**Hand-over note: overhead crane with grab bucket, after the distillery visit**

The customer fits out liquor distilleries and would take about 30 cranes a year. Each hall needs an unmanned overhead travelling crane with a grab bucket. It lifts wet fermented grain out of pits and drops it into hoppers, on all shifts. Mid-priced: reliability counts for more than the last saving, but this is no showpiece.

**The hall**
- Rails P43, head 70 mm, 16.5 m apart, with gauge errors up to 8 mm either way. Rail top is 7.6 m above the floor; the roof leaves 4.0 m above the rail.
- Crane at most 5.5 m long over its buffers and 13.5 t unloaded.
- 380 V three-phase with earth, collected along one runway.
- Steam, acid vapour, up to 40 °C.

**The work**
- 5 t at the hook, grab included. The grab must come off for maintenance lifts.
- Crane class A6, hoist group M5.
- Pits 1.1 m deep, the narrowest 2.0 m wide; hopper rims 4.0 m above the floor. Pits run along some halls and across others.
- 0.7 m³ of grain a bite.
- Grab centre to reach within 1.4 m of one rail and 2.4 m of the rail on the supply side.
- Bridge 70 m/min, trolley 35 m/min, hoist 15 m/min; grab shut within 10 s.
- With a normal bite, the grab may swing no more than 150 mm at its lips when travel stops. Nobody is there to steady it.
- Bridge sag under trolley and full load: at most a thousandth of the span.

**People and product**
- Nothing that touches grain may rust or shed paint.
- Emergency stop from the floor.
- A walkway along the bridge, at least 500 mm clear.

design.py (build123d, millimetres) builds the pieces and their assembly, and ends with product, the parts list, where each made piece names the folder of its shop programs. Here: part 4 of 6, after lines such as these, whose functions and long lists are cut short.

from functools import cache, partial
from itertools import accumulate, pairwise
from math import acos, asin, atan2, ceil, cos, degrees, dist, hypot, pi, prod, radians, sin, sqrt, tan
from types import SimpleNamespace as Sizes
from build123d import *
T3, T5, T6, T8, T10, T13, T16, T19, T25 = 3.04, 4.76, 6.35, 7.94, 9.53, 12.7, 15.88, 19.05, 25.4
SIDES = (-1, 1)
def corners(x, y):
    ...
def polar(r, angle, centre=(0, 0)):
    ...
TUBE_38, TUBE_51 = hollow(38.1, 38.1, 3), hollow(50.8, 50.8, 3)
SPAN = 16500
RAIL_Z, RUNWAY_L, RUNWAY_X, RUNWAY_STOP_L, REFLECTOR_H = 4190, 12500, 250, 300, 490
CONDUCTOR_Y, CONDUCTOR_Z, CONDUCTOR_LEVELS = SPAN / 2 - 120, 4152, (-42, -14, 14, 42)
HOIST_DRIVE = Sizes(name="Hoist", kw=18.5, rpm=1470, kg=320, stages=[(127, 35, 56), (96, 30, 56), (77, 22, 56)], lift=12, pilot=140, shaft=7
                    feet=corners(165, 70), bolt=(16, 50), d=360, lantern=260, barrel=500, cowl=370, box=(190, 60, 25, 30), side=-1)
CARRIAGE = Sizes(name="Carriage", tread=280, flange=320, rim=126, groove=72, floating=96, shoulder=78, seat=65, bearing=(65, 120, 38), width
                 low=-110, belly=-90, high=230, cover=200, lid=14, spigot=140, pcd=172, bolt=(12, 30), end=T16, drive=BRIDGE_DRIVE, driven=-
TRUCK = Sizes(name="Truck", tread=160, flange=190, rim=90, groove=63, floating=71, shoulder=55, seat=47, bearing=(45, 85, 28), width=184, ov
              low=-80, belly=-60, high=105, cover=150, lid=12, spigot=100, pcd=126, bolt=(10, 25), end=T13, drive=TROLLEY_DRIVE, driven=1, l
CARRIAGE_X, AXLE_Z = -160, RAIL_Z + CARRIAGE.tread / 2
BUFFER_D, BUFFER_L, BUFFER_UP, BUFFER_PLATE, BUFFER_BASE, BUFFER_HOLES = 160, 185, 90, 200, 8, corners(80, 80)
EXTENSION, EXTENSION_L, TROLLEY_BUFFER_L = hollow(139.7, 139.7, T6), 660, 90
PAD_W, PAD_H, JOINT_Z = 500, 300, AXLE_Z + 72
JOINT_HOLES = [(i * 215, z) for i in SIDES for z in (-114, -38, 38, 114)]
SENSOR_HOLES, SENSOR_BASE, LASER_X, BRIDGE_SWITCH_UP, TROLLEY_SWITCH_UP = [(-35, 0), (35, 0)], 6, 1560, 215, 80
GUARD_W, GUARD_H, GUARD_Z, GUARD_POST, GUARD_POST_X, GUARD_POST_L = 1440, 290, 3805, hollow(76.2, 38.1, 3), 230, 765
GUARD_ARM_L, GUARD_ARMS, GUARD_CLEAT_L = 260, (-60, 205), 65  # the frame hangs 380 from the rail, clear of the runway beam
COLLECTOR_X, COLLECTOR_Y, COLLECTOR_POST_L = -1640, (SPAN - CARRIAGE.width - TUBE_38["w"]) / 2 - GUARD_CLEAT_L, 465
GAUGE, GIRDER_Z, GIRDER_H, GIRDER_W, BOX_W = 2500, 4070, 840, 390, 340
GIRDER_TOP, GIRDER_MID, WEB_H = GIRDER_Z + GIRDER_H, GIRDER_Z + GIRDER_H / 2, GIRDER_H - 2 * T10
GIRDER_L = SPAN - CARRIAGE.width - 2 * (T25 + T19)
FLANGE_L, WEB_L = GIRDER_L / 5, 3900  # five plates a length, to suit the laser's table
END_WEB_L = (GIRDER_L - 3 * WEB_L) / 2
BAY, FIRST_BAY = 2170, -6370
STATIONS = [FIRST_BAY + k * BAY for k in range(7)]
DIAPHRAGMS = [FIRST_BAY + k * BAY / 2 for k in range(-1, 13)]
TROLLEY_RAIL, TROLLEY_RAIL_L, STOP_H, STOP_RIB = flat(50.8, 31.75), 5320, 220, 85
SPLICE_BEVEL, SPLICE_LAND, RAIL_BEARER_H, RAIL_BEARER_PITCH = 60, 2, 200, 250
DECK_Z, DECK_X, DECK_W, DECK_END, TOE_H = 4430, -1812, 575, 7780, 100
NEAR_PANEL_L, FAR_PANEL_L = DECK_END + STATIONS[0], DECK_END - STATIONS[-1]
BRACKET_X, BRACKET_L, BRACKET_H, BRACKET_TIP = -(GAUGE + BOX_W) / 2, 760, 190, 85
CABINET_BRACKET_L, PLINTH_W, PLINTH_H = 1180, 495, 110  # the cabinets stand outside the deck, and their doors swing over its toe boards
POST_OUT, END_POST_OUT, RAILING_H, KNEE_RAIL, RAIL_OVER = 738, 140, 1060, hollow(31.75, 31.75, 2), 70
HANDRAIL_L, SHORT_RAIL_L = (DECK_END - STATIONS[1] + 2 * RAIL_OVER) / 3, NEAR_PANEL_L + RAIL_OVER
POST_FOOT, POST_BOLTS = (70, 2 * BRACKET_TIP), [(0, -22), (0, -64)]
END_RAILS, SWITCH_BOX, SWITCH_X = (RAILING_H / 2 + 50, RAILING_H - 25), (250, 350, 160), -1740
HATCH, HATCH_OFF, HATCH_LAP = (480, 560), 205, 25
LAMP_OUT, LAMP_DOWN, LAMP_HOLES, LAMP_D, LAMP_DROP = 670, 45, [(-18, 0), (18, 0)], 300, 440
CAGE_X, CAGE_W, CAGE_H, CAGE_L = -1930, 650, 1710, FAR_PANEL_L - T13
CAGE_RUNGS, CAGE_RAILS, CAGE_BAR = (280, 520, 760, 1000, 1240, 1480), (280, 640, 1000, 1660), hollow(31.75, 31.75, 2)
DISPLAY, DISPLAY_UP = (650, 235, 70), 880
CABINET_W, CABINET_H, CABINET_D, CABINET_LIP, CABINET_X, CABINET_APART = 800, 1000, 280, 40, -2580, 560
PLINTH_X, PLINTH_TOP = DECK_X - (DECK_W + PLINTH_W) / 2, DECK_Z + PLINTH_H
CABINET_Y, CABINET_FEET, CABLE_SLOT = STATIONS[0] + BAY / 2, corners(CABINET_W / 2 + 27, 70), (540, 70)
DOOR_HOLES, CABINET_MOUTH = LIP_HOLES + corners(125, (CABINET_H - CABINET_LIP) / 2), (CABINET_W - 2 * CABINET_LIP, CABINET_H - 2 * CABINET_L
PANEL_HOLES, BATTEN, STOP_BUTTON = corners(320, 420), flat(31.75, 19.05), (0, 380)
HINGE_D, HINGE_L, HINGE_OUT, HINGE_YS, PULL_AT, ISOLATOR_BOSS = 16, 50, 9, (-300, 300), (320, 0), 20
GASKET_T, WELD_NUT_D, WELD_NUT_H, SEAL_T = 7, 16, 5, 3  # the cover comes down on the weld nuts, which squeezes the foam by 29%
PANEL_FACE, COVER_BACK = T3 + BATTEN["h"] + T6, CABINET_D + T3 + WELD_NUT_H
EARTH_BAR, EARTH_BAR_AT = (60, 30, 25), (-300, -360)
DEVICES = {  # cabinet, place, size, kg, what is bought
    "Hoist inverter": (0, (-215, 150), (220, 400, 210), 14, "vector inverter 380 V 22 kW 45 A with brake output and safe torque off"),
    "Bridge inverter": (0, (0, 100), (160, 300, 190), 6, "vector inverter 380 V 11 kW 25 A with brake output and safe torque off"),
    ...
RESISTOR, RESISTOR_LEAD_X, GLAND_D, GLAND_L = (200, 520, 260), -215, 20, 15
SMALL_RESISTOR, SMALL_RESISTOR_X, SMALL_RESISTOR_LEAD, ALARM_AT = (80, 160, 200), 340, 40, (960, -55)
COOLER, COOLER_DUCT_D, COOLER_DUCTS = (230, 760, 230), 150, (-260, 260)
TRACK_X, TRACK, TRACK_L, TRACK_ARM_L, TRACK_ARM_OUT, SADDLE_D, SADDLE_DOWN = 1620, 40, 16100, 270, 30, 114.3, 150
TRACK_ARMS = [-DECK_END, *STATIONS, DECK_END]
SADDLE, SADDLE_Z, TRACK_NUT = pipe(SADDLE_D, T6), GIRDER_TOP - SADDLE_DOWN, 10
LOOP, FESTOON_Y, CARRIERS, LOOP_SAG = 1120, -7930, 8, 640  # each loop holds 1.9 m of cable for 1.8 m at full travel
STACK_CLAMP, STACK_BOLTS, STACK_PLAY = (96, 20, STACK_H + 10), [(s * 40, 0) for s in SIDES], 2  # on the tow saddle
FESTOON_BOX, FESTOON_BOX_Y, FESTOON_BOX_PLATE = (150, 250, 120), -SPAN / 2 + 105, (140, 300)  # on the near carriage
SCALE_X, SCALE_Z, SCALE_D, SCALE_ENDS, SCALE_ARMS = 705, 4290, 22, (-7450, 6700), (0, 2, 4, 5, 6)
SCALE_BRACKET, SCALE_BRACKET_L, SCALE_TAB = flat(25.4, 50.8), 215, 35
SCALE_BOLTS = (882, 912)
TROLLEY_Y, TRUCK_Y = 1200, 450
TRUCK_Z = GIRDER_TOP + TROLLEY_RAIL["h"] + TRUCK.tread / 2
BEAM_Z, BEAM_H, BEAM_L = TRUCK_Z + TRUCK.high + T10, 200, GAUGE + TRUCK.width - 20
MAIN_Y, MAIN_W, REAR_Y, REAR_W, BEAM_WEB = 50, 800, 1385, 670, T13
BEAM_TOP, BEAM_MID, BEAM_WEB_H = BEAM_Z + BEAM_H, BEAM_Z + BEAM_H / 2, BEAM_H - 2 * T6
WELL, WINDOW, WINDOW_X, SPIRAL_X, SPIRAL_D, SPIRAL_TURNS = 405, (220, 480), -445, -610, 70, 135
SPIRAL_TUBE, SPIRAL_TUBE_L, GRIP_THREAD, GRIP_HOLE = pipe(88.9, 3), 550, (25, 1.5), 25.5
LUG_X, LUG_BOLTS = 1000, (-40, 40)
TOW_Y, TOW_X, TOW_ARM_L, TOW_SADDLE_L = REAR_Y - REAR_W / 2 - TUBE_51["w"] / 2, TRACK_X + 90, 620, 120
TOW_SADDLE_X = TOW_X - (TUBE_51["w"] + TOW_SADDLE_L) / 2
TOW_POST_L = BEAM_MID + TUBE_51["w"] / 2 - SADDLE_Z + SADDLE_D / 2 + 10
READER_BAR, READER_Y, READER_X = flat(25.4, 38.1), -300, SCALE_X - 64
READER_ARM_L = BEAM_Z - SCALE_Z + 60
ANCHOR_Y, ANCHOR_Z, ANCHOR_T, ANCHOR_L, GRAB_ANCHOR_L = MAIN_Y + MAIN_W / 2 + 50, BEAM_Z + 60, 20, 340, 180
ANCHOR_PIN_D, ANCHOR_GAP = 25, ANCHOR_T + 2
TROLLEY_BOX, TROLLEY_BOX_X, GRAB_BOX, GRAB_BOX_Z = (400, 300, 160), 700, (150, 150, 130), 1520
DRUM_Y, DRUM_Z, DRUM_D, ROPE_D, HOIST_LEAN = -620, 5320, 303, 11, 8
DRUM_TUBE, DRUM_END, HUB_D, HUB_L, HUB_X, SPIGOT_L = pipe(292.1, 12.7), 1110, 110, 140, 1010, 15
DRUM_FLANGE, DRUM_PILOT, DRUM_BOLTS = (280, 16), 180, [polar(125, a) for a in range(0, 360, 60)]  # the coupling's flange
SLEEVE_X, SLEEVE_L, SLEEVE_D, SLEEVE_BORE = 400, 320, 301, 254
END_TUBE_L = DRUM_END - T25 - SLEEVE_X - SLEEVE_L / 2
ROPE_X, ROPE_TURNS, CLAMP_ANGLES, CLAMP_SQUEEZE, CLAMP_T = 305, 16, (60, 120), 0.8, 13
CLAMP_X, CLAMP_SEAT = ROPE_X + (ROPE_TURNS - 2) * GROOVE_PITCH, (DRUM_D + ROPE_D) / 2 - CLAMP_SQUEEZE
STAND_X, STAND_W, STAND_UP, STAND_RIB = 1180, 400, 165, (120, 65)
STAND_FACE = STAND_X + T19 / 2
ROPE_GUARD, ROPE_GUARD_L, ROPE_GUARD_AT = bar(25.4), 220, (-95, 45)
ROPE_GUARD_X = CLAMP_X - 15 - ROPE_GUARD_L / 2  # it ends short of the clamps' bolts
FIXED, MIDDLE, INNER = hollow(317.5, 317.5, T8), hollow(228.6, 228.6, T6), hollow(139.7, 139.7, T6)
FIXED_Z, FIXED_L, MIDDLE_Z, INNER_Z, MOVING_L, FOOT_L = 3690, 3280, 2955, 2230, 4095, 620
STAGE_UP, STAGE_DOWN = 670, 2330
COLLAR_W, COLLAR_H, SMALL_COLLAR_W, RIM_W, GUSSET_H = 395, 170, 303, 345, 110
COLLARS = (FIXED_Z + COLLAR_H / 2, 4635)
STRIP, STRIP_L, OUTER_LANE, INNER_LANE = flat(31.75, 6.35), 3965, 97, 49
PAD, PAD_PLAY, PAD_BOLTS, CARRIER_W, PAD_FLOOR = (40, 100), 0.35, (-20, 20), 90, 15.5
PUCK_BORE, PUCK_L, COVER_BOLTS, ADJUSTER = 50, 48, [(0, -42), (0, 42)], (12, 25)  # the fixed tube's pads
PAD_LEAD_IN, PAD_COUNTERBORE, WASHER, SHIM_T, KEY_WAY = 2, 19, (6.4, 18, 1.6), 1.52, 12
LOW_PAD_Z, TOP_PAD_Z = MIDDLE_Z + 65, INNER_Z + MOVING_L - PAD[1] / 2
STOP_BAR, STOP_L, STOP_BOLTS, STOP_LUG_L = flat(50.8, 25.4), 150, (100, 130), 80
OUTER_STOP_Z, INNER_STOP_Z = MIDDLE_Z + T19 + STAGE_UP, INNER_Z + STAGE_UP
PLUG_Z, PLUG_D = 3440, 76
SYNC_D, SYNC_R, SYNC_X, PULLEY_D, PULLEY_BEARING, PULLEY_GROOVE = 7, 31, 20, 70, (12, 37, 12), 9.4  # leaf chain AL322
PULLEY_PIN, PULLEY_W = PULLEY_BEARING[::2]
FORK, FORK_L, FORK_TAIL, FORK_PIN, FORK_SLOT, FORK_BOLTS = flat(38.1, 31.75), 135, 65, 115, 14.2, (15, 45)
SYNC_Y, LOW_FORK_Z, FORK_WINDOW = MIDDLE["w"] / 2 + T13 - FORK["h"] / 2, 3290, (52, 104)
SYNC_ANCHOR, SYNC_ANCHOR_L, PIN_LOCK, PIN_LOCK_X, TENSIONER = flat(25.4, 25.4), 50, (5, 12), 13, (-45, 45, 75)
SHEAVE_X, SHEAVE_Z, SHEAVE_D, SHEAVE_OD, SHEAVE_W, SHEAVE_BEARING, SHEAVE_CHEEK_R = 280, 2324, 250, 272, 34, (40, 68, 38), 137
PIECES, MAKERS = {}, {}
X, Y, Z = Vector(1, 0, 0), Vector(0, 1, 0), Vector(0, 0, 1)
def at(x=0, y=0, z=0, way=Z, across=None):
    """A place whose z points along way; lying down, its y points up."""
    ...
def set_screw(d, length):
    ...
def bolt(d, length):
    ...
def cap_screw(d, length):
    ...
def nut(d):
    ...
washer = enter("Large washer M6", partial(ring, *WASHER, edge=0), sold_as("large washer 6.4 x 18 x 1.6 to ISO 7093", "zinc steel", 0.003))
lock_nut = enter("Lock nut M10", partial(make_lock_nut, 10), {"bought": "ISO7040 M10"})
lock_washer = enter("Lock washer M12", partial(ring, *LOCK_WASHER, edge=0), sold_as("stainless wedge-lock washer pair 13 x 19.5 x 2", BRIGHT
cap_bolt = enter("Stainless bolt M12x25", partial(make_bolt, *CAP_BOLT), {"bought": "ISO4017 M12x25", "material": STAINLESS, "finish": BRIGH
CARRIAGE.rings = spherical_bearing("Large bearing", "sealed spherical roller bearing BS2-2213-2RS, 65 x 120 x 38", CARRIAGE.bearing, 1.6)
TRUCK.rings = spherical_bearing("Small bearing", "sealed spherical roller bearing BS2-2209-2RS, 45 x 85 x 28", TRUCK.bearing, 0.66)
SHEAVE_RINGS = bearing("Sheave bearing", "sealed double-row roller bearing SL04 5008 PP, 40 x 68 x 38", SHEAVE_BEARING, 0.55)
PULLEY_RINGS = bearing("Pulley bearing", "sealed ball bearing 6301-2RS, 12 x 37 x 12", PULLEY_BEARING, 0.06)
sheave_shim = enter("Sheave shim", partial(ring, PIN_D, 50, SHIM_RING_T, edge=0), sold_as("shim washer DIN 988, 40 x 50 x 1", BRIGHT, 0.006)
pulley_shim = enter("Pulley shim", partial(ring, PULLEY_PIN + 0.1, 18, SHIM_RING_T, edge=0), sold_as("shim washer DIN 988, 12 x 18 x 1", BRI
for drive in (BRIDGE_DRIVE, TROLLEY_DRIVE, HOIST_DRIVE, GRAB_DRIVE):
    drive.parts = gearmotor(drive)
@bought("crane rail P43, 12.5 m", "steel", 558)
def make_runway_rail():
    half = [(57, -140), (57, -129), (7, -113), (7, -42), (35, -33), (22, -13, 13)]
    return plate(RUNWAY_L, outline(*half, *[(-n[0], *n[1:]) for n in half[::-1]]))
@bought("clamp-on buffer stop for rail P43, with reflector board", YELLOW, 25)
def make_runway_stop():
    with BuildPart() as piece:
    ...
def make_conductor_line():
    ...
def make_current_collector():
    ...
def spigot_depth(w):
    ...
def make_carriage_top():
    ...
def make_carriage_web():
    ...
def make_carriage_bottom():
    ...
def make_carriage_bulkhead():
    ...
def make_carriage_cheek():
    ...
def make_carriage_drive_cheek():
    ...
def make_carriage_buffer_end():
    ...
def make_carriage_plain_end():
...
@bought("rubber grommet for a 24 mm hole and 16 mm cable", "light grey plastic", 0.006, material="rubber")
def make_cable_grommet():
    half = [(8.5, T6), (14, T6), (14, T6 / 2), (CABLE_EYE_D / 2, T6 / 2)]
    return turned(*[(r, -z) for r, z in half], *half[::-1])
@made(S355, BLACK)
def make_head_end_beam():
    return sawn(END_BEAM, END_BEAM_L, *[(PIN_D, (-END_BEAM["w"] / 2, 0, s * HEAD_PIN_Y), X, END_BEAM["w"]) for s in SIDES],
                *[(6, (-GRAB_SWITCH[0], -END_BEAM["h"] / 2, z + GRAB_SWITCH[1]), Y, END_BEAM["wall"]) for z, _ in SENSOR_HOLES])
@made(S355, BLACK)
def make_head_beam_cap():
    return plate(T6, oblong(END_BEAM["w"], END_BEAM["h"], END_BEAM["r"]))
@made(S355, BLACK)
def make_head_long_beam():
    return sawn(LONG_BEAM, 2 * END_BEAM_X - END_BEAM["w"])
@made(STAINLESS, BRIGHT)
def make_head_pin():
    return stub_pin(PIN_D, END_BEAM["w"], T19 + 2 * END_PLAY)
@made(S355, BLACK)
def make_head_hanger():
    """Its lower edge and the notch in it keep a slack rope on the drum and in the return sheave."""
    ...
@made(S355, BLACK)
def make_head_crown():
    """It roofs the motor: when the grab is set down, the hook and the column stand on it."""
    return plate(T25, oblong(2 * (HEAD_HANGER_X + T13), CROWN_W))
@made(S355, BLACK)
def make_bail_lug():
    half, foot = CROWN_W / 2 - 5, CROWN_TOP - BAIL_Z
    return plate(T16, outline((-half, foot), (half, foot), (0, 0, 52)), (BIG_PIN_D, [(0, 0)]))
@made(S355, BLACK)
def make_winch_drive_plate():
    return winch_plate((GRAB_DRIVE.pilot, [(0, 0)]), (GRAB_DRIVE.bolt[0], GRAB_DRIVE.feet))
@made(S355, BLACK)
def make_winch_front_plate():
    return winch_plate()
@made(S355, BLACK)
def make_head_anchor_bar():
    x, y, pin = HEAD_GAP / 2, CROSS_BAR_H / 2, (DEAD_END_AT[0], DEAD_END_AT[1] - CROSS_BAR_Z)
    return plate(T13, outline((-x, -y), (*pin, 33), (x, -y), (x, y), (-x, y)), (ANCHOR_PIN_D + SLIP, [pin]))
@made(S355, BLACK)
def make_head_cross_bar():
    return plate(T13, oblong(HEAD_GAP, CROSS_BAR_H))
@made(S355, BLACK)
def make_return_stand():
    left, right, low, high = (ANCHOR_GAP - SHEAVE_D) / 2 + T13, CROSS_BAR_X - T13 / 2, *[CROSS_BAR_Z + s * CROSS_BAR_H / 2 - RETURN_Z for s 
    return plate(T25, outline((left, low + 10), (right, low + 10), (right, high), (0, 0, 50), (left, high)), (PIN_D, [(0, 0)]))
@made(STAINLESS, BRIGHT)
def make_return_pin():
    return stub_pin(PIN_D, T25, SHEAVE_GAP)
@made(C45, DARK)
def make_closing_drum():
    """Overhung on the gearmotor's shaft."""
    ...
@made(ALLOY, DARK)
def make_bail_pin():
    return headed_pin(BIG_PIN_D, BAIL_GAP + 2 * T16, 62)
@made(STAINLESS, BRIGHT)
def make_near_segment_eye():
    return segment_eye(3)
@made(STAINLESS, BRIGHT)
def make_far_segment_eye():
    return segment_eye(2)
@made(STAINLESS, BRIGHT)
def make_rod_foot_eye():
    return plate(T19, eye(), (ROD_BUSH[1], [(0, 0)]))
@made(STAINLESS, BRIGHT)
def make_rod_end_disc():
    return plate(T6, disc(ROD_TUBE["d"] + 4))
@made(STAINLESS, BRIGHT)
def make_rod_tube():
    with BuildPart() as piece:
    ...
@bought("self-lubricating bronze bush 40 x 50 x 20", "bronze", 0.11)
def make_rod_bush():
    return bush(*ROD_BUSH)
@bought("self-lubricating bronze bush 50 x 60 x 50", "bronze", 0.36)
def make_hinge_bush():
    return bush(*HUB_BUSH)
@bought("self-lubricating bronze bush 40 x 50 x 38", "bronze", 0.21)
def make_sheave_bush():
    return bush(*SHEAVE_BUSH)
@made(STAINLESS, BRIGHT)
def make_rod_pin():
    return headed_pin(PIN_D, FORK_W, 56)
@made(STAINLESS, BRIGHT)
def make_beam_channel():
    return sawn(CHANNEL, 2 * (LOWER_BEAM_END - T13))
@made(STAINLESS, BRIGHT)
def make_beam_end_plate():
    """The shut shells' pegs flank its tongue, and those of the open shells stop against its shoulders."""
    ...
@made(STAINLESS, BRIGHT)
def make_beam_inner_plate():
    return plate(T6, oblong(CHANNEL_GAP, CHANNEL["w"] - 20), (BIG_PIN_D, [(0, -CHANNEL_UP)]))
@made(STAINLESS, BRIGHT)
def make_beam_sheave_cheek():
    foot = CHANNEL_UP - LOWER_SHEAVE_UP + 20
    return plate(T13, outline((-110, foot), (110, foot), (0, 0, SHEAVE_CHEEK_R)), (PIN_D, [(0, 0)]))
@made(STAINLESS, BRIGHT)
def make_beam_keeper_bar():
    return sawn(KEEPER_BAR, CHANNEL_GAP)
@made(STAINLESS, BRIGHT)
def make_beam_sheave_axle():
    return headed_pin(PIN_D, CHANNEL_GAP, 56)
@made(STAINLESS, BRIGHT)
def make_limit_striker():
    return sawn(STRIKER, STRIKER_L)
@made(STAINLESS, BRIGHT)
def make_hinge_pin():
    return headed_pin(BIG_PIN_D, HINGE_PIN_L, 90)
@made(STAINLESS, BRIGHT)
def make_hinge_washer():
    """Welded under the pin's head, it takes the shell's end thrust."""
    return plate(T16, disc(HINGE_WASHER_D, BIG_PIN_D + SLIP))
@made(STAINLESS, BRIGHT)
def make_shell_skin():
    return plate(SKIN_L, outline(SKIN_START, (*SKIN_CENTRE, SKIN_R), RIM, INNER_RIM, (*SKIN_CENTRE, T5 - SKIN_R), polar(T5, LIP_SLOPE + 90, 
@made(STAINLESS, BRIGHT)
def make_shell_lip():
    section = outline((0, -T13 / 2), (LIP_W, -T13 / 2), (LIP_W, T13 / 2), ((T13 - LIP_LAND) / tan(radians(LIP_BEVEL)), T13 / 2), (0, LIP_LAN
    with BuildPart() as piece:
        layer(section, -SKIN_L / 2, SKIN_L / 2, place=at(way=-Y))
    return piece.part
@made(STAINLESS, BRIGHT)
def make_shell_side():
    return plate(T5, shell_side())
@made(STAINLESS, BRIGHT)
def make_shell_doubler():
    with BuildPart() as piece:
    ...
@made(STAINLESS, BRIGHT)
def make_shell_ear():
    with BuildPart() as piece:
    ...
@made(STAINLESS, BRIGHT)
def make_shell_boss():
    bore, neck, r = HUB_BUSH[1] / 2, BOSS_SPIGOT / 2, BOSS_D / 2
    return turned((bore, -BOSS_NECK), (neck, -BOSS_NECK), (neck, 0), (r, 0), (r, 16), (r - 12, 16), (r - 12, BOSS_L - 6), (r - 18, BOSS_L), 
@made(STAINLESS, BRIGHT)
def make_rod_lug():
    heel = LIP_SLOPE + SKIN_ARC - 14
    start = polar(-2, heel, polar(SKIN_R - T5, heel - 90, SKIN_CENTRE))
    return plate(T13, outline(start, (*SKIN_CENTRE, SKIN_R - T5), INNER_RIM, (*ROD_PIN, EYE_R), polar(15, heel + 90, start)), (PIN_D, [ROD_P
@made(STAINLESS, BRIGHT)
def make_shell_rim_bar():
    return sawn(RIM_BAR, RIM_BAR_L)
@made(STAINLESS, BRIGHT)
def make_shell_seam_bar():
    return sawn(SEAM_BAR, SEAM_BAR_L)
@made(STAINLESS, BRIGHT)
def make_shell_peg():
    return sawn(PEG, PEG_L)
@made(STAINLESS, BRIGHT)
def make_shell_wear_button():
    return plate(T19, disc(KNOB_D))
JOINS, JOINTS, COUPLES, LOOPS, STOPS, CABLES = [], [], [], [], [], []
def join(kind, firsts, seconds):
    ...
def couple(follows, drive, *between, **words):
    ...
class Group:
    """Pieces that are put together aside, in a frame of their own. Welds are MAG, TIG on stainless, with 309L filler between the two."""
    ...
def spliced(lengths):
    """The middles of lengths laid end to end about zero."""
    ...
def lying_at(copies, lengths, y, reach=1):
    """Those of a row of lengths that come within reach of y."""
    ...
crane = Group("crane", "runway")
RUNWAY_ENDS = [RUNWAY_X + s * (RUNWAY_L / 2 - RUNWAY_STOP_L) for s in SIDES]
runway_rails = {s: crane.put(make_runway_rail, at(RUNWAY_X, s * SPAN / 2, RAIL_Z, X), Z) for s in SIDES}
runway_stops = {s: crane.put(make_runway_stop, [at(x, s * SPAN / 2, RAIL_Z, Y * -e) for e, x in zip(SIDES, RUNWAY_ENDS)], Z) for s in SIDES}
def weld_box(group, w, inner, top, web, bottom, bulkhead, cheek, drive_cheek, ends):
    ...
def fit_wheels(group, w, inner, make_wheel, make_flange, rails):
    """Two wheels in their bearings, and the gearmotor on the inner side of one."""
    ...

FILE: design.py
def weld_guard(group, box):
    """The frame that keeps the ropes off the conductor line, and the collector's post."""
    face, top, low, side = CARRIAGE.width / 2, CARRIAGE.high, GUARD_Z - AXLE_Z, TUBE_38["w"]
    posts = []
    for x in [s * GUARD_POST_X - CARRIAGE_X for s in SIDES]:
        arms = group.put(make_guard_arm, [Pos(x, y, face + GUARD_ARM_L / 2) for y in GUARD_ARMS], Z, box.webs[1])
        posts.append(group.put(make_guard_post, at(x, top - GUARD_POST_L / 2, face + GUARD_ARM_L + GUARD_POST["h"] / 2, Y, X), Z, arms))
    z = face + GUARD_ARM_L + GUARD_POST["h"] + side / 2
    rails = group.put(make_guard_rail, [at(-CARRIAGE_X, y, z, X) for y in (low, low + GUARD_H)], Z, posts)
    group.put(make_guard_stile, [at(s * (GUARD_W - side) / 2 - CARRIAGE_X, low + GUARD_H / 2, z, Y) for s in SIDES], Z, rails)
    x, z = COLLECTOR_X - CARRIAGE_X, SPAN / 2 - COLLECTOR_Y
    cleats = group.put(make_guard_cleat, [Pos(x, y, face + GUARD_CLEAT_L / 2) for y in GUARD_ARMS], Z, box.webs[1])
    post = group.put(make_collector_post, at(x, top - COLLECTOR_POST_L / 2, z, Y), Z, cleats)
    return post, at(x, CONDUCTOR_Z - AXLE_Z, z, Y, X)


CARRIAGE_END = CARRIAGE.base / 2 + CARRIAGE.cheek + CARRIAGE.end
BUFFER_SEATS = (-CARRIAGE_END - EXTENSION_L - T13, CARRIAGE_END)
FESTOON_BOX_FACE = at(TRACK_X, FESTOON_BOX_Y, AXLE_Z + CARRIAGE.high + T10 + T13, Z, Y)


def end_carriage(name, s):
    group = Group(name, "bridge", at(CARRIAGE_X, s * SPAN / 2, AXLE_Z, -Y))
    box = weld_box(group, CARRIAGE, s, make_carriage_top, make_carriage_web, make_carriage_bottom, make_carriage_bulkhead, make_carriage_cheek, make_carriage_drive_cheek,
                   (make_carriage_plain_end, make_carriage_buffer_end))
    group.put(make_joint_pad, [Pos(g * GAUGE / 2 - CARRIAGE_X, JOINT_Z - AXLE_Z, s * (CARRIAGE.width + T25) / 2) for g in SIDES], Z * s, box.webs[s])
    extension = group.put(make_buffer_extension, at(-CARRIAGE_END - EXTENSION_L / 2, BUFFER_UP, 0, X), -X, box.ends[-1])
    group.put(make_buffer_plate, at(BUFFER_SEATS[0] + T13 / 2, BUFFER_UP, 0, X), -X, extension)
    if s > 0:
        post, place = weld_guard(group, box)
        join("clamp", group.put(make_current_collector, place, -Y), post)
    else:
        group.put(make_festoon_box_plate, group.frame.inverse() * FESTOON_BOX_FACE * Pos(0, 0, -T13 / 2), Y, box.top)
    wheels, group.motor = fit_wheels(group, CARRIAGE, s, make_bridge_wheel if s > 0 else make_floating_bridge_wheel, make_large_bearing_flange, [runway_rails[s]] * 2)
    group.encoder(at(CARRIAGE.base / 2, 0, s * (CARRIAGE.width / 2 + CARRIAGE.lid), Z * s), *wheels[1])
    group.buffers = []
    for e, x in zip(SIDES, BUFFER_SEATS):
        group.buffers.append(group.put(make_bridge_buffer, at(x, BUFFER_UP, 0, X * e), X * e))
        group.screw(bolt(12, 20), at(x + e * BUFFER_BASE, BUFFER_UP, 0, X * e), BUFFER_HOLES)
        group.sensor(make_limit_switch, at(e * CARRIAGE_END, BRIDGE_SWITCH_UP, 0, X * e, Z))  # it looks over the buffer at the runway stop's reflector
    group.sensor(make_distance_laser, at(LASER_X, CARRIAGE.high + T10, 0, Y, X))
    return group


near_carriage, far_carriage = end_carriage("near carriage", -1), end_carriage("far carriage", 1)

# ---------------------------------------------------------------- girders
FLANGE_ROW, WEB_ROW, RAIL_ROW, HANDRAIL_ROW = [FLANGE_L] * 5, [END_WEB_L, WEB_L, WEB_L, WEB_L, END_WEB_L], [TROLLEY_RAIL_L] * 3, [HANDRAIL_L] * 3
RAIL_END = sum(RAIL_ROW) / 2


def rail_bearers():
    """One under each end and joint of the rail, and the rest evenly between these and the diaphragms."""
    fixed = sorted([*DIAPHRAGMS, *[s * y for s in SIDES for y in (TROLLEY_RAIL_L / 2, RAIL_END - TROLLEY_BUFFER_L)]])
    places = fixed[:1]
    for a, b in zip(fixed, fixed[1:]):
        count = ceil((b - a) / RAIL_BEARER_PITCH)
        places += [a + (b - a) * (k + 1) / count for k in range(count)]
    return [y for y in places if y not in DIAPHRAGMS]


def girder(name, s):
    group = Group(name, "bridge")
    x = s * GAUGE / 2
    group.top = group.row(make_girder_flange, [at(x, y, GIRDER_TOP - T10 / 2, Z, Y) for y in spliced(FLANGE_ROW)], -Z)
    plates = [group.copy(make_girder_diaphragm, at(x, y, GIRDER_MID, Y)) for y in DIAPHRAGMS]
    plates += [group.copy(make_rail_bearer, at(x, y, GIRDER_TOP - T10 - RAIL_BEARER_H / 2, Y)) for y in rail_bearers()]
    group.step(plates, -Z)
    group.webs = {e: group.row([make_girder_end_web, *[make_girder_web] * 3, make_girder_end_web],
                               [at(x + e * (BOX_W - T6) / 2, y, GIRDER_MID, X) for y in spliced(WEB_ROW)], X * e) for e in SIDES}
    bottom = group.row(make_girder_flange, [at(x, y, GIRDER_Z + T10 / 2, Z, Y) for y in spliced(FLANGE_ROW)], -Z)
    for copy, y in zip(plates, DIAPHRAGMS + rail_bearers()):
        join("weld", copy, lying_at(group.top, FLANGE_ROW, y) + [web for e in SIDES for web in lying_at(group.webs[e], WEB_ROW, y)])
    for e in SIDES:
        for web, y, length in zip(group.webs[e], spliced(WEB_ROW), WEB_ROW):
            join("weld", web, lying_at(group.top, FLANGE_ROW, y, length / 2) + lying_at(bottom, FLANGE_ROW, y, length / 2))
    group.rails = group.row(make_trolley_rail, [at(x, y, GIRDER_TOP + TROLLEY_RAIL["h"] / 2, Y) for y in spliced(RAIL_ROW)], Z)
    for rail, y in zip(group.rails, spliced(RAIL_ROW)):
        join("weld", rail, lying_at(group.top, FLANGE_ROW, y, TROLLEY_RAIL_L / 2))
    group.stops = []
    for e, k in ((-1, 0), (1, -1)):
        group.put(make_girder_end_plate, at(x, e * (GIRDER_L + T19) / 2, GIRDER_MID, Y), Y * e, [row[k] for row in (group.top, bottom, *group.webs.values())])
        group.stops.append(group.put(make_trolley_stop, at(x, e * (RAIL_END + T16 / 2), GIRDER_TOP + STOP_H / 2, Y), Z, group.top[k]))
        group.put(make_trolley_stop_rib, at(x, e * (RAIL_END + T16), GIRDER_TOP, X * e), Z, [group.top[k], group.stops[-1]])
    return group


left_girder, right_girder = girder("walkway girder", -1), girder("festoon girder", 1)

# ---------------------------------------------------------------- walkway and cage
POST_X = BRACKET_X - POST_OUT
LAMP_YS = [STATIONS[k] for k in (1, 3, 5)]
GIRDER_EARTH = at(BRACKET_X - 80, STATIONS[0] + T13 / 2, DECK_Z - 150, Y)
CAGE_Y, CAGE_Z = STATIONS[-1] + FAR_PANEL_L / 2, DECK_Z - CAGE_H


def service_cage():
    group = Group("service cage", "bridge", Pos(CAGE_X, CAGE_Y, CAGE_Z))
    x, y = (CAGE_W - TUBE_51["w"]) / 2, (CAGE_L - TUBE_51["w"]) / 2
    floor = group.put(make_cage_floor, at(0, 0, -T3, X))
    group.posts = {e: group.put(make, [Pos(s * x, e * y, CAGE_H / 2) for s in SIDES], Z, floor) for e, make in zip(SIDES, (make_cage_front_post, make_cage_post))}
    group.headers = {}
    for e in SIDES:
        group.put(make_cage_rung, [at(0, e * y, z, X) for z in CAGE_RUNGS], Y * e, group.posts[e])
        group.headers[e] = group.put(make_cage_header, at(0, e * y, CAGE_H - TUBE_51["w"] / 2, X), Z, group.posts[e])
    for k, s in enumerate(SIDES):
        rails = group.put(make_cage_side_rail, [at(s * x, 0, z, Y) for z in (CAGE_BAR["h"] / 2, *CAGE_RAILS)], X * s, [group.posts[e][k] for e in SIDES])
        join("weld", rails[0], floor)
    return group


def cabinet_frame(k):
    return at(CABINET_X, CABINET_Y + SIDES[k] * CABINET_APART, PLINTH_TOP + T3 + CABINET_H / 2, X)


SEAL_PLACE = at(0, (SEAL_T - CABINET_H) / 2, CABINET_D / 2, Y, X)
LADDER_X, END_RAIL_Y = (BRACKET_X + DECK_X + DECK_W / 2) / 2, DECK_END + T13 + TUBE_51["w"] / 2
SWITCH_FACE = at(SWITCH_X, END_RAIL_Y - TUBE_38["w"] / 2 - T6, DECK_Z + sum(END_RAILS) / 2, -Y)
ALARM_FACES = [at(BRACKET_X - ALARM_AT[0], y - s * T13 / 2, DECK_Z + ALARM_AT[1], Y * -s) for s, y in zip(SIDES, STATIONS)]


def fit_cabinet(walkway, k, name, make_roof, make_panel, make_seal, make_cover):
    group, half = Group(name, "bridge", cabinet_frame(k)), CABINET_H / 2
    shell = group.put(make_cabinet_shell, at(way=-Y, across=X))
    group.put(make_cabinet_batten, [at(0, s * PANEL_HOLES[-1][1], T3 + BATTEN["h"] / 2, X) for s in SIDES], Z, shell)
    base = group.put(make_cabinet_base, at(0, -half - T3 / 2, CABINET_D / 2, Y, X), -Y, shell)
    roof = group.put(make_roof, at(0, half + T3 / 2, CABINET_D / 2, Y, X), Y, shell)
    frame = group.put(make_cabinet_frame, Pos(0, 0, CABINET_D + T3 / 2), Z, [shell, base, roof])
    group.put(make_weld_nut, [Pos(*p, CABINET_D + T3) for p in DOOR_HOLES], Z, frame)
    hinges = [Pos(-CABINET_W / 2 - HINGE_OUT, y) for y in HINGE_YS]
    group.put(make_cover_hinge_pin, [Pos(0, 0, COVER_BACK + T3) * hinge for hinge in hinges], -X, shell)
    join("glue", group.put(make_seal, SEAL_PLACE, [Y * 60, Z * 300]), base)
    group.put(make_panel, Pos(0, 0, PANEL_FACE - T6 / 2), Z)
    group.screw(bolt(8, 20), Pos(0, 0, PANEL_FACE), PANEL_HOLES)
    for device, (where, place, size, _, _) in DEVICES.items():
        if where == k:
            group.device(MAKERS[device], Pos(*place, PANEL_FACE), size)
    group.device(make_earth_bar, Pos(*EARTH_BAR_AT, PANEL_FACE), EARTH_BAR)
    units = [(make_braking_resistor, at(0, half + T3, CABINET_D / 2, Y, Z), RESISTOR), (make_cabinet_cooler, at(CABINET_W / 2, 0, CABINET_D / 2, X, -Z), COOLER)]
    if make_roof is make_drive_cabinet_roof:
        units += [(make_small_braking_resistor, at(s * SMALL_RESISTOR_X, half + T3, CABINET_D / 2, Y, X), SMALL_RESISTOR) for s in SIDES]
    for make, face, size in units:
        group.device(make, face, size)
        group.put(nut(6), [face * at(*p, -T3, -Z) for p in ears(size)], [Plane(face).z_dir * -60, Z * 300])
    walkway.fit(group, Z)
    walkway.screw(bolt(10, 25), group.frame * at(0, -half - T3 - T5, CABINET_D / 2, -Y, X), CABINET_FEET)
    walkway.screw(lock_nut, group.frame * at(0, -half, CABINET_D / 2, Y, X), CABINET_FEET, travel=60)
    join("glue", walkway.put(make_cabinet_gasket, group.frame * Pos(0, 0, CABINET_D + T3 + GASKET_T / 2), X), frame)
    lid = Group(f"{name} cover", "bridge", group.frame * Pos(0, 0, COVER_BACK + T3))
    cover = lid.put(make_cover, Pos(0, 0, -T3 / 2))
    lid.put(make_cover_hinge_knuckle, hinges, Z, cover)
    lid.put(make_cover_pull, Pos(PULL_AT), Z, cover)
    lid.put(make_earth_stud, at(*EARTH_BAR_AT, -T3, -Z), -Z, cover)
    join("clamp", lid.put(make_stop_button, Pos(*STOP_BUTTON), Z), cover)
    if make_cover is make_isolator_cover:
        join("clamp", lid.put(make_isolator_handle, Pos(DEVICES["Main breaker"][1]), Z), cover)
    # The cover is hung on its pins and swung shut. It is bolted down for work, so its hinge isn't listed as a joint
    walkway.fit(lid, [Z * HINGE_L, X * 30, Z * 1200], turn={"at": lid.point(hinges[0].position), "axis": lid.way(-Y), "angle": 80})
    walkway.screw(bolt(6, 12), lid.frame, DOOR_HOLES)


def fit_railing(group, last_bracket):
    """The cabinets fill the gap in it, and the near end is the way in."""
    posts = []
    for y in TRACK_ARMS:
        e = 1 if y in (STATIONS[1], DECK_END) else -1
        face = at(POST_X, y + e * T13 / 2, DECK_Z, Y * e)
        foot = group.put(make_post_foot, face * Pos(0, 0, T13 / 2), Y * e)
        group.screw(bolt(16, 25), face * Pos(0, 0, T13), POST_BOLTS)
        posts.append(group.put(make_railing_post, face * at(0, RAILING_H / 2, T13 + TUBE_51["w"] / 2, Y), -X, foot))
    end_post = group.put(make_end_post, Pos(BRACKET_X - END_POST_OUT, END_RAIL_Y - T13 / 2, DECK_Z + (RAILING_H - BRACKET_TIP) / 2), Y, last_bracket)
    end_rails = group.put(make_end_rail, [at(BRACKET_X - (POST_OUT + END_POST_OUT) / 2, END_RAIL_Y, DECK_Z + up, X) for up in END_RAILS], Y, [posts[-1], end_post])
    short, long = STATIONS[0] - SHORT_RAIL_L / 2, (STATIONS[1] + DECK_END) / 2
    for make_short, make, x, z, way in ((make_short_handrail, make_handrail, POST_X, RAILING_H + TUBE_38["h"] / 2, Z),
                                        (make_short_knee_rail, make_knee_rail, POST_X + (TUBE_51["w"] + KNEE_RAIL["h"]) / 2, RAILING_H / 2, X)):
        group.put(make_short, at(x, short, DECK_Z + z, Y), way, posts[:2])
        rails = group.row(make, [at(x, long + y, DECK_Z + z, Y) for y in spliced(HANDRAIL_ROW)], way)
        for post, y in zip(posts[2:], TRACK_ARMS[2:]):
            join("weld", post, lying_at(rails, HANDRAIL_ROW, y - long))
    group.put(make_switch_plate, SWITCH_FACE * Pos(0, 0, -T6 / 2), -Y, end_rails)
    group.device(make_collector_switch, SWITCH_FACE, SWITCH_BOX)


def fit_walkway(group):
    brackets = [group.put(make_cabinet_bracket if y in STATIONS[:2] else make_walkway_bracket, at(BRACKET_X, y, DECK_Z, Y), -X, lying_at(group.webs[-1], WEB_ROW, y)) for y in TRACK_ARMS]
    cage = service_cage()
    group.fit(cage, -Z)
    for e, bracket in zip(SIDES, brackets[-2:]):
        join("weld", bracket, [cage.headers[e], cage.posts[e][1]])
    for k, make in enumerate([make_end_deck_panel, *[make_deck_panel] * 6, make_hatch_deck_panel]):
        panel = group.put(make, at(DECK_X, sum(TRACK_ARMS[k:k + 2]) / 2, DECK_Z, -Y), Z, brackets[k:k + 2])
    plinth = Group("plinth", "bridge", at(PLINTH_X, CABINET_Y, PLINTH_TOP, Y, X))
    top = plinth.put(make_cabinet_deck_panel, Pos())
    plinth.put(make_plinth_rib, [Pos(0, (PLINTH_H + T5) / 2, a + b) for a, b in corners(CABINET_APART, CABINET_W / 2 - 5)], Y, top)
    plinth_ends = plinth.put(make_plinth_rib, [Pos(0, (PLINTH_H + T5) / 2, s * (BAY - T6) / 2) for s in SIDES], Y, top)
    group.fit(plinth, Z)
    for end, bracket in zip(plinth_ends, brackets[1:3]):
        join("weld", end, bracket)
    hatch = Group("hatch", "bridge", Pos(DECK_X, CAGE_Y - HATCH_OFF, DECK_Z + T5))
    lid = hatch.put(make_hatch_lid, Pos(0, 0, T5 / 2))
    hatch.put(make_hatch_spigot, Pos(0, 0, -T10 / 2), -Z, lid)
    group.fit(hatch, Z)
    join("rests", lid, panel)
    group.put(make_earth_stud, GIRDER_EARTH, Y, brackets[1])
    group.put(make_cable_ladder, Pos(LADDER_X, 0, DECK_Z), [Z * 150, X * -200, Z * 1200], brackets)
    fit_railing(group, brackets[-1])
    for y in LAMP_YS:
        group.step([group.copy(make, Pos(BRACKET_X - LAMP_OUT, y - T13 / 2, DECK_Z - LAMP_DOWN - LAMP_DROP)) for make in (make_floodlight, make_floodlight_lens)], -Z)
        group.screw(bolt(10, 20), at(BRACKET_X - LAMP_OUT, y - T13 / 2 - 6, DECK_Z - LAMP_DOWN, -Y), LAMP_HOLES)
    front = CAGE_Y - CAGE_L / 2
    group.put(make_load_display, at(CAGE_X, front, CAGE_Z + DISPLAY_UP, -Y), -Y)
    group.screw(cap_screw(8, 16), at(CAGE_X, front + TUBE_51["wall"], CAGE_Z + DISPLAY_UP, Y), [(x, 0) for x in DISPLAY_BOLTS])
    fit_cabinet(group, 0, "drive cabinet", make_drive_cabinet_roof, make_drive_panel, make_drive_cable_seal, make_cabinet_cover)
    fit_cabinet(group, 1, "control cabinet", make_cabinet_roof, make_control_panel, make_control_cable_seal, make_isolator_cover)
    for make, face in zip((make_warning_beacon, make_stop_receiver), ALARM_FACES):
        group.sensor(make, face)


fit_walkway(left_girder)

# ---------------------------------------------------------------- festoon and position scale
TRUCK_END = TRUCK.base / 2 + TRUCK.cheek + TRUCK.end
TROLLEY_RANGE = [e * (RAIL_END - TRUCK_END - TROLLEY_BUFFER_L) - TRUCK_Y - TROLLEY_Y for e in SIDES]
SADDLES = [("bridge", FESTOON_Y), *[(f"carrier {k}", FESTOON_Y + k * LOOP) for k in range(1, CARRIERS + 1)], ("trolley", TROLLEY_Y + TOW_Y)]


def fit_festoon(group):
    for y in TRACK_ARMS:
        group.put(make_track_arm, at(TRACK_X + TRACK_ARM_OUT - TRACK_ARM_L / 2, y, GIRDER_TOP + TUBE_38["h"] / 2, X), Z, lying_at(group.top, FLANGE_ROW, y))
    z = SCALE_Z + SCALE_TAB
    for y in STATIONS:
        group.put(make_scale_bracket, at((GAUGE - BOX_W - SCALE_BRACKET_L) / 2, y, z, X), -X, lying_at(group.webs[-1], WEB_ROW, y))
    track = group.put(make_festoon_track, Pos(TRACK_X, 0, GIRDER_TOP), -Z)
    group.screw(cap_screw(8, 12), Pos(TRACK_X, 0, GIRDER_TOP + TUBE_38["wall"]), [(0, y) for y in TRACK_ARMS])
    for name, y in SADDLES[-2:0:-1]:
        share = (y - FESTOON_Y) / (SADDLES[-1][1] - FESTOON_Y)
        group.put(make_festoon_carrier, Pos(TRACK_X, y, GIRDER_TOP), -Y, body=name)
        group.joint(name, "slide", "bridge", at(TRACK_X, y, GIRDER_TOP - TRACK / 2, Y), range=[share * end for end in TROLLEY_RANGE])
        couple(name, "trolley", ratio=share, cable=True)  # the loops tow the carriers one after another; here they spread evenly
    join("clamp", group.put(make_festoon_end_clip, Pos(TRACK_X, FESTOON_Y, GIRDER_TOP), -Y), track)
    group.put(make_scale_arm, [at(SCALE_X, y - T6 / 2, z, -Y) for y in SCALE_CLIPS], -X)
    for y in SCALE_CLIPS:
        group.screw(bolt(8, 20), at(0, y - T6, z, -Y), [(x, 0) for x in SCALE_BOLTS])
    group.put(make_position_rod, Pos(SCALE_X, 0, SCALE_Z), -Z)
    for y in SCALE_CLIPS:
        group.screw(bolt(8, 20), at(SCALE_X, y - T6, z, -Y))


fit_festoon(right_girder)

bridge = Group("bridge", "bridge")
bridge.fit(far_carriage)
for s, group in zip(SIDES, (left_girder, right_girder)):
    bridge.fit(group, -Y)
    bridge.screw(bolt(20, 40), at(s * GAUGE / 2, GIRDER_L / 2, JOINT_Z, -Y), JOINT_HOLES)
bridge.fit(near_carriage, -Y)
for s in SIDES:
    bridge.screw(bolt(20, 40), at(s * GAUGE / 2, -GIRDER_L / 2, JOINT_Z, Y), JOINT_HOLES)
bridge.device(make_festoon_terminal_box, FESTOON_BOX_FACE, FESTOON_BOX)
crane.fit(bridge, Z)
conductor = crane.put(make_conductor_line, Pos(RUNWAY_X, CONDUCTOR_Y, CONDUCTOR_Z), X)
BRIDGE_RANGE = [end - CARRIAGE_X - seat - e * BUFFER_L for e, end, seat in zip(SIDES, RUNWAY_ENDS, BUFFER_SEATS)]
crane.joint("bridge", "slide", "runway", at(CARRIAGE_X, SPAN / 2, RAIL_Z, X), range=BRIDGE_RANGE, lifts_off=True)
STOPS += [{"joint": "bridge", "at": end, "between": [buffer, stop]} for end, buffer, stop in zip(BRIDGE_RANGE, far_carriage.buffers, runway_stops[1])]

# ---------------------------------------------------------------- trolley
def drum():
    group = Group("drum", "drum", trolley.frame * DRUM_AXIS)
    centre, sleeves = group.put(make_drum_centre_tube, Pos()), {}
    ends = {s: at(0, 0, s * DRUM_END, Z * s, X * s) * Rot(0, 0, -HOIST_LEAN) for s in SIDES}
    for s, make in zip(SIDES, (make_left_drum_sleeve, make_right_drum_sleeve)):
        sleeves[s] = group.put(make, Pos(0, 0, s * SLEEVE_X), Z * s, centre)
        tube = group.put(make_drum_end_tube, ends[s] * Pos(0, 0, -T25 - END_TUBE_L / 2), Z * s, sleeves[s])
        group.put(make_drum_end_plate, ends[s] * Pos(0, 0, -T25 / 2), Z * s, tube)
    group.step([group.copy(make_drum_coupling_flange, ends[-1]), group.copy(make_drum_drive_hub, ends[-1] * Pos(0, 0, HUB_X - DRUM_END))], -Z)
    group.journal = group.put(make_drum_journal, ends[1], Z)
    for s in SIDES:
        group.screw(bolt(12, 40), ends[s] * Pos(0, 0, DRUM_FLANGE[1]), DRUM_BOLTS)
        join("linked", group.put(make_hoist_rope, at(0, 0, s * ROPE_X, Z * s, X * s), in_place="wound"), sleeves[s])
        for angle in CLAMP_ANGLES:
            seat = at(*polar(CLAMP_SEAT, angle), s * CLAMP_X, Vector(polar(1, angle)))
            group.put(make_rope_clamp, seat, Plane(seat).z_dir)
            group.screw(bolt(12, 40), seat * Pos(0, 0, CLAMP_T))
    group.rings = group.bearing(CARRIAGE.rings, Pos(0, 0, STAND_FACE - spigot_depth(CARRIAGE)), "drum", "trolley")
    join("press", group.rings[0], group.journal)
    return group


def cross_beam(name, y, width, outer, make_bottom, make_top, plate_y, make_rib, ribs, liners=()):
    group = Group(name, "trolley", trolley.frame)
    group.bottom = group.put(make_bottom, Pos(0, plate_y, BEAM_Z + T6 / 2))
    group.webs = {e: group.put(make_beam_outer_web if e == outer else make_beam_web, at(0, y + e * (width - BEAM_WEB) / 2, BEAM_MID, Y), Z, group.bottom) for e in SIDES}
    group.put(make_rib, [at(x, y, BEAM_MID, X) for x in (12 - BEAM_L / 2, *ribs, BEAM_L / 2 - 12)], Z, [group.bottom, *group.webs.values()])
    if liners:
        group.put(make_window_liner, liners, Z, group.bottom)
    group.top = group.put(make_top, Pos(0, plate_y, BEAM_TOP - T6 / 2), Z, group.webs.values())
    return group


trolley = Group("trolley", "trolley", Pos(0, TROLLEY_Y, 0))
DRUM_AXIS = at(0, DRUM_Y, DRUM_Z, X)
trucks = {s: Group(name, "trolley", trolley.frame * at(s * GAUGE / 2, TRUCK_Y, TRUCK_Z, X)) for s, name in zip(SIDES, ("left truck", "right truck"))}
truck_tops = {s: weld_box(trucks[s], TRUCK, -s, make_truck_top, make_truck_web, make_truck_bottom, make_truck_bulkhead, make_truck_cheek, make_truck_drive_cheek,
                          (make_truck_end, make_truck_end)).top for s in SIDES}
main_beam = cross_beam("main beam", MAIN_Y, MAIN_W, -1, make_main_beam_plate, make_main_beam_plate, 0, make_main_beam_rib,
                       [x for s in SIDES for x in (WINDOW_X + s * (WINDOW[0] + T6) / 2, s * (WELL / 2 + 12))],
                       [at(WINDOW_X, MAIN_Y + e * (WINDOW[1] + T6) / 2, BEAM_MID, Y) for e in SIDES])
rear_beam = cross_beam("rear beam", REAR_Y, REAR_W, 1, make_rear_beam_bottom, make_rear_beam_top, REAR_Y, make_rear_beam_rib, [0])
main_beam.put(make_column_seat, Pos(0, 0, BEAM_TOP + T25 / 2), Z, main_beam.top)
spiral_tube = main_beam.put(make_spiral_tube, Pos(SPIRAL_X, 0, BEAM_Z + SPIRAL_TUBE_L / 2), Z, [main_beam.top, main_beam.bottom])
SPIRAL_TOP = BEAM_Z + SPIRAL_TUBE_L + T6
main_beam.put(make_spiral_tube_cap, Pos(SPIRAL_X, 0, SPIRAL_TOP - T6 / 2), Z, spiral_tube)
for s in SIDES:
    main_beam.put(make_anchor_lug, [at(s * SHEAVE_X + e * (ANCHOR_GAP + T13) / 2, ANCHOR_Y, ANCHOR_Z, X) for e in SIDES], Y, main_beam.webs[1])
    edge = at(s * ROPE_GUARD_X, MAIN_Y - MAIN_W / 2, BEAM_TOP, X)
    lugs = main_beam.put(make_rope_guard_lug, [edge * Pos(0, 0, e * 80) for e in SIDES], Z, main_beam.top)
    main_beam.put(make_rope_guard_bar, edge * Pos(*ROPE_GUARD_AT), X * s, lugs)
trolley.fit(main_beam)
for s in SIDES:
    trolley.fit(trucks[s], -Z)
trolley.fit(rear_beam, Z)
join("weld", [main_beam.bottom, rear_beam.bottom], truck_tops.values())
for s, make in zip(SIDES, (make_gearbox_stand, make_bearing_stand)):
    stand = trolley.put(make, DRUM_AXIS * Pos(0, 0, s * STAND_X), Z, truck_tops[s])
    trolley.put(make_stand_rib, [at(s * STAND_FACE, DRUM_Y + e * (STAND_W / 2 - 15), BEAM_Z, Y * -s) for e in SIDES], Z, [stand, truck_tops[s]])
trolley.put(make_reader_arm, Pos(READER_X, READER_Y, BEAM_Z - READER_ARM_L / 2), -Z, main_beam.bottom)
for s, beam in zip(SIDES, (left_girder, right_girder)):
    gear = trucks[s] = Group(trucks[s].name, "trolley", trucks[s].frame)
    gear.steps = trolley.steps
    rails = [lying_at(beam.rails, RAIL_ROW, TROLLEY_Y + TRUCK_Y + e * TRUCK.base / 2)[0] for e in SIDES]
    _, gear.motor = fit_wheels(gear, TRUCK, -s, make_trolley_wheel if s > 0 else make_floating_trolley_wheel, make_small_bearing_flange, rails)
    gear.buffers = [gear.put(make_trolley_buffer, at(e * TRUCK_END, 0, 0, X * e), X * e) for e in SIDES]
for e in SIDES:  # they look at the trolley stops
    trucks[1].sensor(make_limit_switch, at(e * TRUCK_END, TROLLEY_SWITCH_UP, 0, X * e, Z))
trolley.sensor(make_limit_switch, at(SHEAVE_X, 0, BEAM_Z, -Z))  # the final upper limit looks at the rising crosshead
hoist_drum = drum()
trolley.fit(hoist_drum, [X * -16, Y * -60, Z * 500])
trolley.bearing_flange(CARRIAGE, make_large_bearing_flange, DRUM_AXIS * Pos(0, 0, STAND_FACE))
trolley.put(make_hoist_drum_spacer, at(-HUB_X - HUB_L, DRUM_Y, DRUM_Z, -X) * Rot(0, 0, -HOIST_LEAN), -X, body="drum")
hoist_motor = trolley.gearmotor(HOIST_DRIVE, at(-STAND_FACE, DRUM_Y, DRUM_Z, -X) * Rot(0, 0, -HOIST_LEAN), "drum")
trolley.encoder(DRUM_AXIS * Pos(0, 0, STAND_FACE + CARRIAGE.lid), "drum", hoist_drum.journal)
ANCHOR_LEAN = degrees(atan2(ANCHOR_Y - SHEAVE_D / 2, ANCHOR_Z - SHEAVE_Z))
DEAD_ENDS = {-1: "left dead end", 1: "right dead end"}
for s, name in DEAD_ENDS.items():
    trolley.dead_end(name, make_hoist_dead_end, at(s * SHEAVE_X, ANCHOR_Y, ANCHOR_Z, X) * Rot(0, 0, -ANCHOR_LEAN))
trolley.gland(Pos(SPIRAL_X, 0, SPIRAL_TOP))
trolley.device(make_trolley_terminal_box, Pos(TROLLEY_BOX_X, REAR_Y, BEAM_TOP), TROLLEY_BOX)
trolley.sensor(make_reading_head, at(READER_X + READER_BAR["w"] / 2, READER_Y, SCALE_Z, X, Z))
crane.fit(trolley, Z)
# The trolley lifts off by 5 mm only, then the hold-down lugs catch it
crane.joint("trolley", "slide", "bridge", at(GAUGE / 2, TROLLEY_Y + TRUCK_Y, TRUCK_Z - TRUCK.tread / 2, Y), range=TROLLEY_RANGE, lifts_off=True)
STOPS += [{"joint": "trolley", "at": end, "between": [buffer, stop]} for end, buffer, stop in zip(TROLLEY_RANGE, trucks[1].buffers, right_girder.stops)]

tow = Group("tow arm", "trolley", trolley.frame * Pos(TOW_X, TOW_Y, 0))
tow_post = tow.put(make_tow_post, Pos(0, 0, BEAM_MID + (TUBE_51["w"] - TOW_POST_L) / 2))
join("weld", tow.put(make_tow_arm, at(-(TUBE_51["w"] + TOW_ARM_L) / 2, 0, BEAM_MID, X), -X, tow_post), rear_beam.webs[-1])
tow.put(make_tow_saddle, at(TOW_SADDLE_X - TOW_X, 0, SADDLE_Z, X), -X, tow_post)
crane.fit(tow, X)
TOW_CLAMP = trolley.frame * Pos(TRACK_X, TOW_Y, SADDLE_Z)
crane.put(make_tow_cable_clamp, TOW_CLAMP, [Z * 5, Y * 200], body="trolley")
crane.screw(bolt(6, 50), TOW_CLAMP * Pos(0, 0, SADDLE_D / 2 + STACK_CLAMP[2]), STACK_BOLTS, "trolley")
for e, y in ((-1, MAIN_Y - MAIN_W / 2), (1, REAR_Y + REAR_W / 2)):
    for s in SIDES:
        crane.put(make_hold_down_lug, at(s * LUG_X, TROLLEY_Y + y + e * T16 / 2, BEAM_MID, Y * -s), [X * (-100 * s), Z * -1500], body="trolley")
        crane.screw(bolt(12, 30), at(s * LUG_X, TROLLEY_Y + y + e * T16, BEAM_MID, Y * e), [(0, z) for z in LUG_BOLTS], "trolley", travel=60)

# ---------------------------------------------------------------- telescopic column
TOP_FORK_Z, INNER_ANCHOR_Z = MIDDLE_Z + MOVING_L - FORK_TAIL, TOP_PAD_Z - 130
FIXED_ENDS = {s: at(s * SYNC_X, SYNC_Y + SYNC_R, z, Z * s, X * s) for s, z in zip(SIDES, (FIXED_Z + FIXED_L, FIXED_Z))}
FIXED_ANCHORS = {s: end * Pos(0, 0, 8) for s, end in FIXED_ENDS.items()}
INNER_ANCHORS = {s: at(s * SYNC_X, (INNER["w"] + SYNC_ANCHOR["h"]) / 2, INNER_ANCHOR_Z, Z * s, X * s) for s in SIDES}


def face_place(face, out, lane, z):
    return at(*on_face(face, out, lane, z), face)


def weld_strips(group, tube, lane, z, copies):
    for face in FACES:
        group.put(make_guide_strip, [at(*on_face(face, (tube["w"] + STRIP["h"]) / 2, s * lane, z + STRIP_L / 2), Z, Z.cross(face)) for s in SIDES], face, copies)


def weld_stop_lugs(group, tube, block_z, copy):
    return [group.put(make_stop_lug, at(s * (tube["w"] + STOP_BAR["h"]) / 2, 0, block_z + STOP_L + STAGE_DOWN + STOP_LUG_L / 2, Z, Y), X * s, copy) for s in SIDES]


def fit_inner_pads(group):
    for face in FACES:
        for piece, behind in ((make_pad_shim, SHIM_T / 2), (make_inner_guide_pad, SHIM_T)):
            group.put(piece, [at(*on_face(face, inside(MIDDLE) - behind, s * INNER_LANE, LOW_PAD_Z), -face) for s in SIDES], [Z * -200, face * 300])
        group.screw(bolt(10, 30), face_place(face, MIDDLE["w"] / 2, 0, LOW_PAD_Z), [(s * INNER_LANE, dz) for s in SIDES for dz in PAD_BOLTS])


def fit_outer_pads(group):
    front, cover = MIDDLE["w"] / 2 + STRIP["h"] + PAD_PLAY, FIXED["w"] / 2 + T19 + T10
    for face in FACES:
        seats = [face_place(face, 0, s * OUTER_LANE, z) for s in SIDES for z in COLLARS]
        for make, out in ((make_outer_guide_pad, front), (make_pad_backing_disc, front + PUCK_L + T6 / 2), (make_pad_cover, cover - T10 / 2)):
            group.put(make, [seat * Pos(0, 0, out) for seat in seats], face)
        group.put(bolt(10, 25), [seat * Pos(*p, cover) for seat in seats for p in COVER_BOLTS], face)
        for make, out in ((set_screw(*ADJUSTER), front + PUCK_L + T6 + ADJUSTER[1]), (nut(ADJUSTER[0]), cover)):
            group.put(make, [seat * Pos(0, 0, out) for seat in seats], face)


def fit_stop_blocks(group, tube, z):
    blocks = []
    for s in SIDES:
        blocks.append(group.put(make_stop_block, at(s * (inside(tube) - STOP_BAR["h"] / 2), 0, z + STOP_L / 2, Z, Y), [Z * -200, X * (300 * s)]))
        group.screw(bolt(12, 30), face_place(X * s, tube["w"] / 2, 0, z), [(0, dz) for dz in STOP_BOLTS])
    return blocks


def fit_tensioner(group, place, front, back):
    """The chain leaves along the place's z; a nut on each side of the lug sets and locks its bolt."""
    group.put(nut(10), front, Plane(place).x_dir)
    group.put(make_rope_tensioner, place, -Plane(place).z_dir)
    group.screw(nut(10), back)


def fit_wheel(group, name, make, rings, width, place, way, shim=None):
    """A pulley or sheave on its bearing. The chain or rope turns it; it is listed as a free hinge without a couple."""
    unit = Group(name, name, group.frame * place)
    copy = unit.put(make, Pos())
    join("press", unit.bearing(rings, Pos(0, 0, -width / 2), group.body, name)[1], copy)
    for s in SIDES if shim else ():
        unit.put(shim, at(0, 0, s * width / 2, Z * s), Z * s, body=group.body)
    group.fit(unit, way)
    group.joint(name, "hinge", group.body, place)


def fit_pulley(group, name, x, z):
    unit = Group(name, "middle tube", group.frame * Pos(x, SYNC_Y, z))
    unit.put(make_pulley_fork, Pos())
    axis = at(0, 0, FORK_PIN, X)
    fit_wheel(unit, f"{name} wheel", make_sync_pulley, PULLEY_RINGS, PULLEY_W, axis, Z, pulley_shim)
    unit.put(pulley_pin, at(-17.5, 0, FORK_PIN, X), X)
    unit.screw(set_screw(*PIN_LOCK), Pos(PIN_LOCK_X, 0, FORK_PIN + PULLEY_PIN / 2 + PIN_LOCK[1]))
    group.fit(unit, Y)
    group.screw(bolt(6, 20), at(x, MIDDLE["w"] / 2 + T13, z, Y), [(0, dz) for dz in FORK_BOLTS], "middle tube")


inner = Group("inner tube", "inner tube", trolley.frame)
inner_tube = inner.put(make_inner_tube, Pos(0, 0, INNER_Z + MOVING_L / 2))
column_foot = inner.put(make_column_foot, Pos(0, 0, INNER_Z - T19 / 2), -Z, inner_tube)
inner_lugs = weld_stop_lugs(inner, INNER, INNER_STOP_Z, inner_tube)
for place in INNER_ANCHORS.values():
    inner.put(make_sync_rope_anchor, place, Y, inner_tube)
    fit_tensioner(inner, place, place * Pos(0, 0, SYNC_ANCHOR_L / 2), place * at(0, 0, -SYNC_ANCHOR_L / 2, -Z))
weld_strips(inner, INNER, INNER_LANE, INNER_Z + 20, inner_tube)
for face in FACES:
    for make, behind in ((make_pad_shim, SHIM_T / 2), (make_top_guide_pad, SHIM_T)):
        inner.put(make, [face_place(face, INNER["w"] / 2 + behind, s * INNER_LANE, TOP_PAD_Z) for s in SIDES], face)
    for make, seat in ((washer, SHIM_T + PAD_FLOOR), (cap_screw(6, 25), SHIM_T + PAD_FLOOR + WASHER[2])):
        inner.screw(make, face_place(face, INNER["w"] / 2 + seat, 0, TOP_PAD_Z), [(s * INNER_LANE, dz) for s in SIDES for dz in PAD_BOLTS])

middle = Group("middle tube", "middle tube", trolley.frame)
middle_tube = middle.put(make_middle_tube, Pos(0, 0, MIDDLE_Z + (MOVING_L + FOOT_L) / 2))
middle_foot = middle.put(make_middle_tube_foot, Pos(0, 0, MIDDLE_Z + FOOT_L / 2), -Z, middle_tube)
middle_collar = middle.put(make_middle_collar, Pos(0, 0, MIDDLE_Z + T19 / 2), -Z, middle_foot)
for face in FACES:
    middle.put(make_middle_collar_rib, [at(*on_face(face, MIDDLE["w"] / 2, s * 92, MIDDLE_Z + T19), face.cross(Z)) for s in SIDES], face, [middle_foot, middle_collar])
weld_stop_lugs(middle, MIDDLE, OUTER_STOP_Z, middle_tube)
weld_strips(middle, MIDDLE, OUTER_LANE, MIDDLE_Z + 100, [middle_tube, middle_foot])
middle.fit(inner, -Z)
fit_inner_pads(middle)
inner_blocks = fit_stop_blocks(middle, MIDDLE, INNER_STOP_Z)
fit_pulley(middle, "lower pulley", -SYNC_X, LOW_FORK_Z)
join("press", middle.put(make_inspection_plug, face_place(-Y, MIDDLE["w"] / 2, 0, PLUG_Z), -Y), middle_foot)

column = Group("column", "trolley", trolley.frame)
FLANGE_TOP = BEAM_TOP + T25 + T19
fixed_tube = column.put(make_fixed_tube, Pos(0, 0, FIXED_Z + FIXED_L / 2))
column_flange = column.put(make_column_flange, Pos(0, 0, FLANGE_TOP - T19 / 2), Z, fixed_tube)
upper_frame = column.put(make_collar_frame, Pos(0, 0, FLANGE_TOP + GUSSET_H + T13 / 2), Z, fixed_tube)
column_rim = column.put(make_column_rim, Pos(0, 0, FIXED_Z + FIXED_L - T10 / 2), Z, fixed_tube)
collar_frames = [column.put(make_collar_frame, Pos(0, 0, z), -Z, fixed_tube) for z in sorted((z + e * (COLLAR_H - T13) / 2 for z in COLLARS for e in SIDES), reverse=True)]
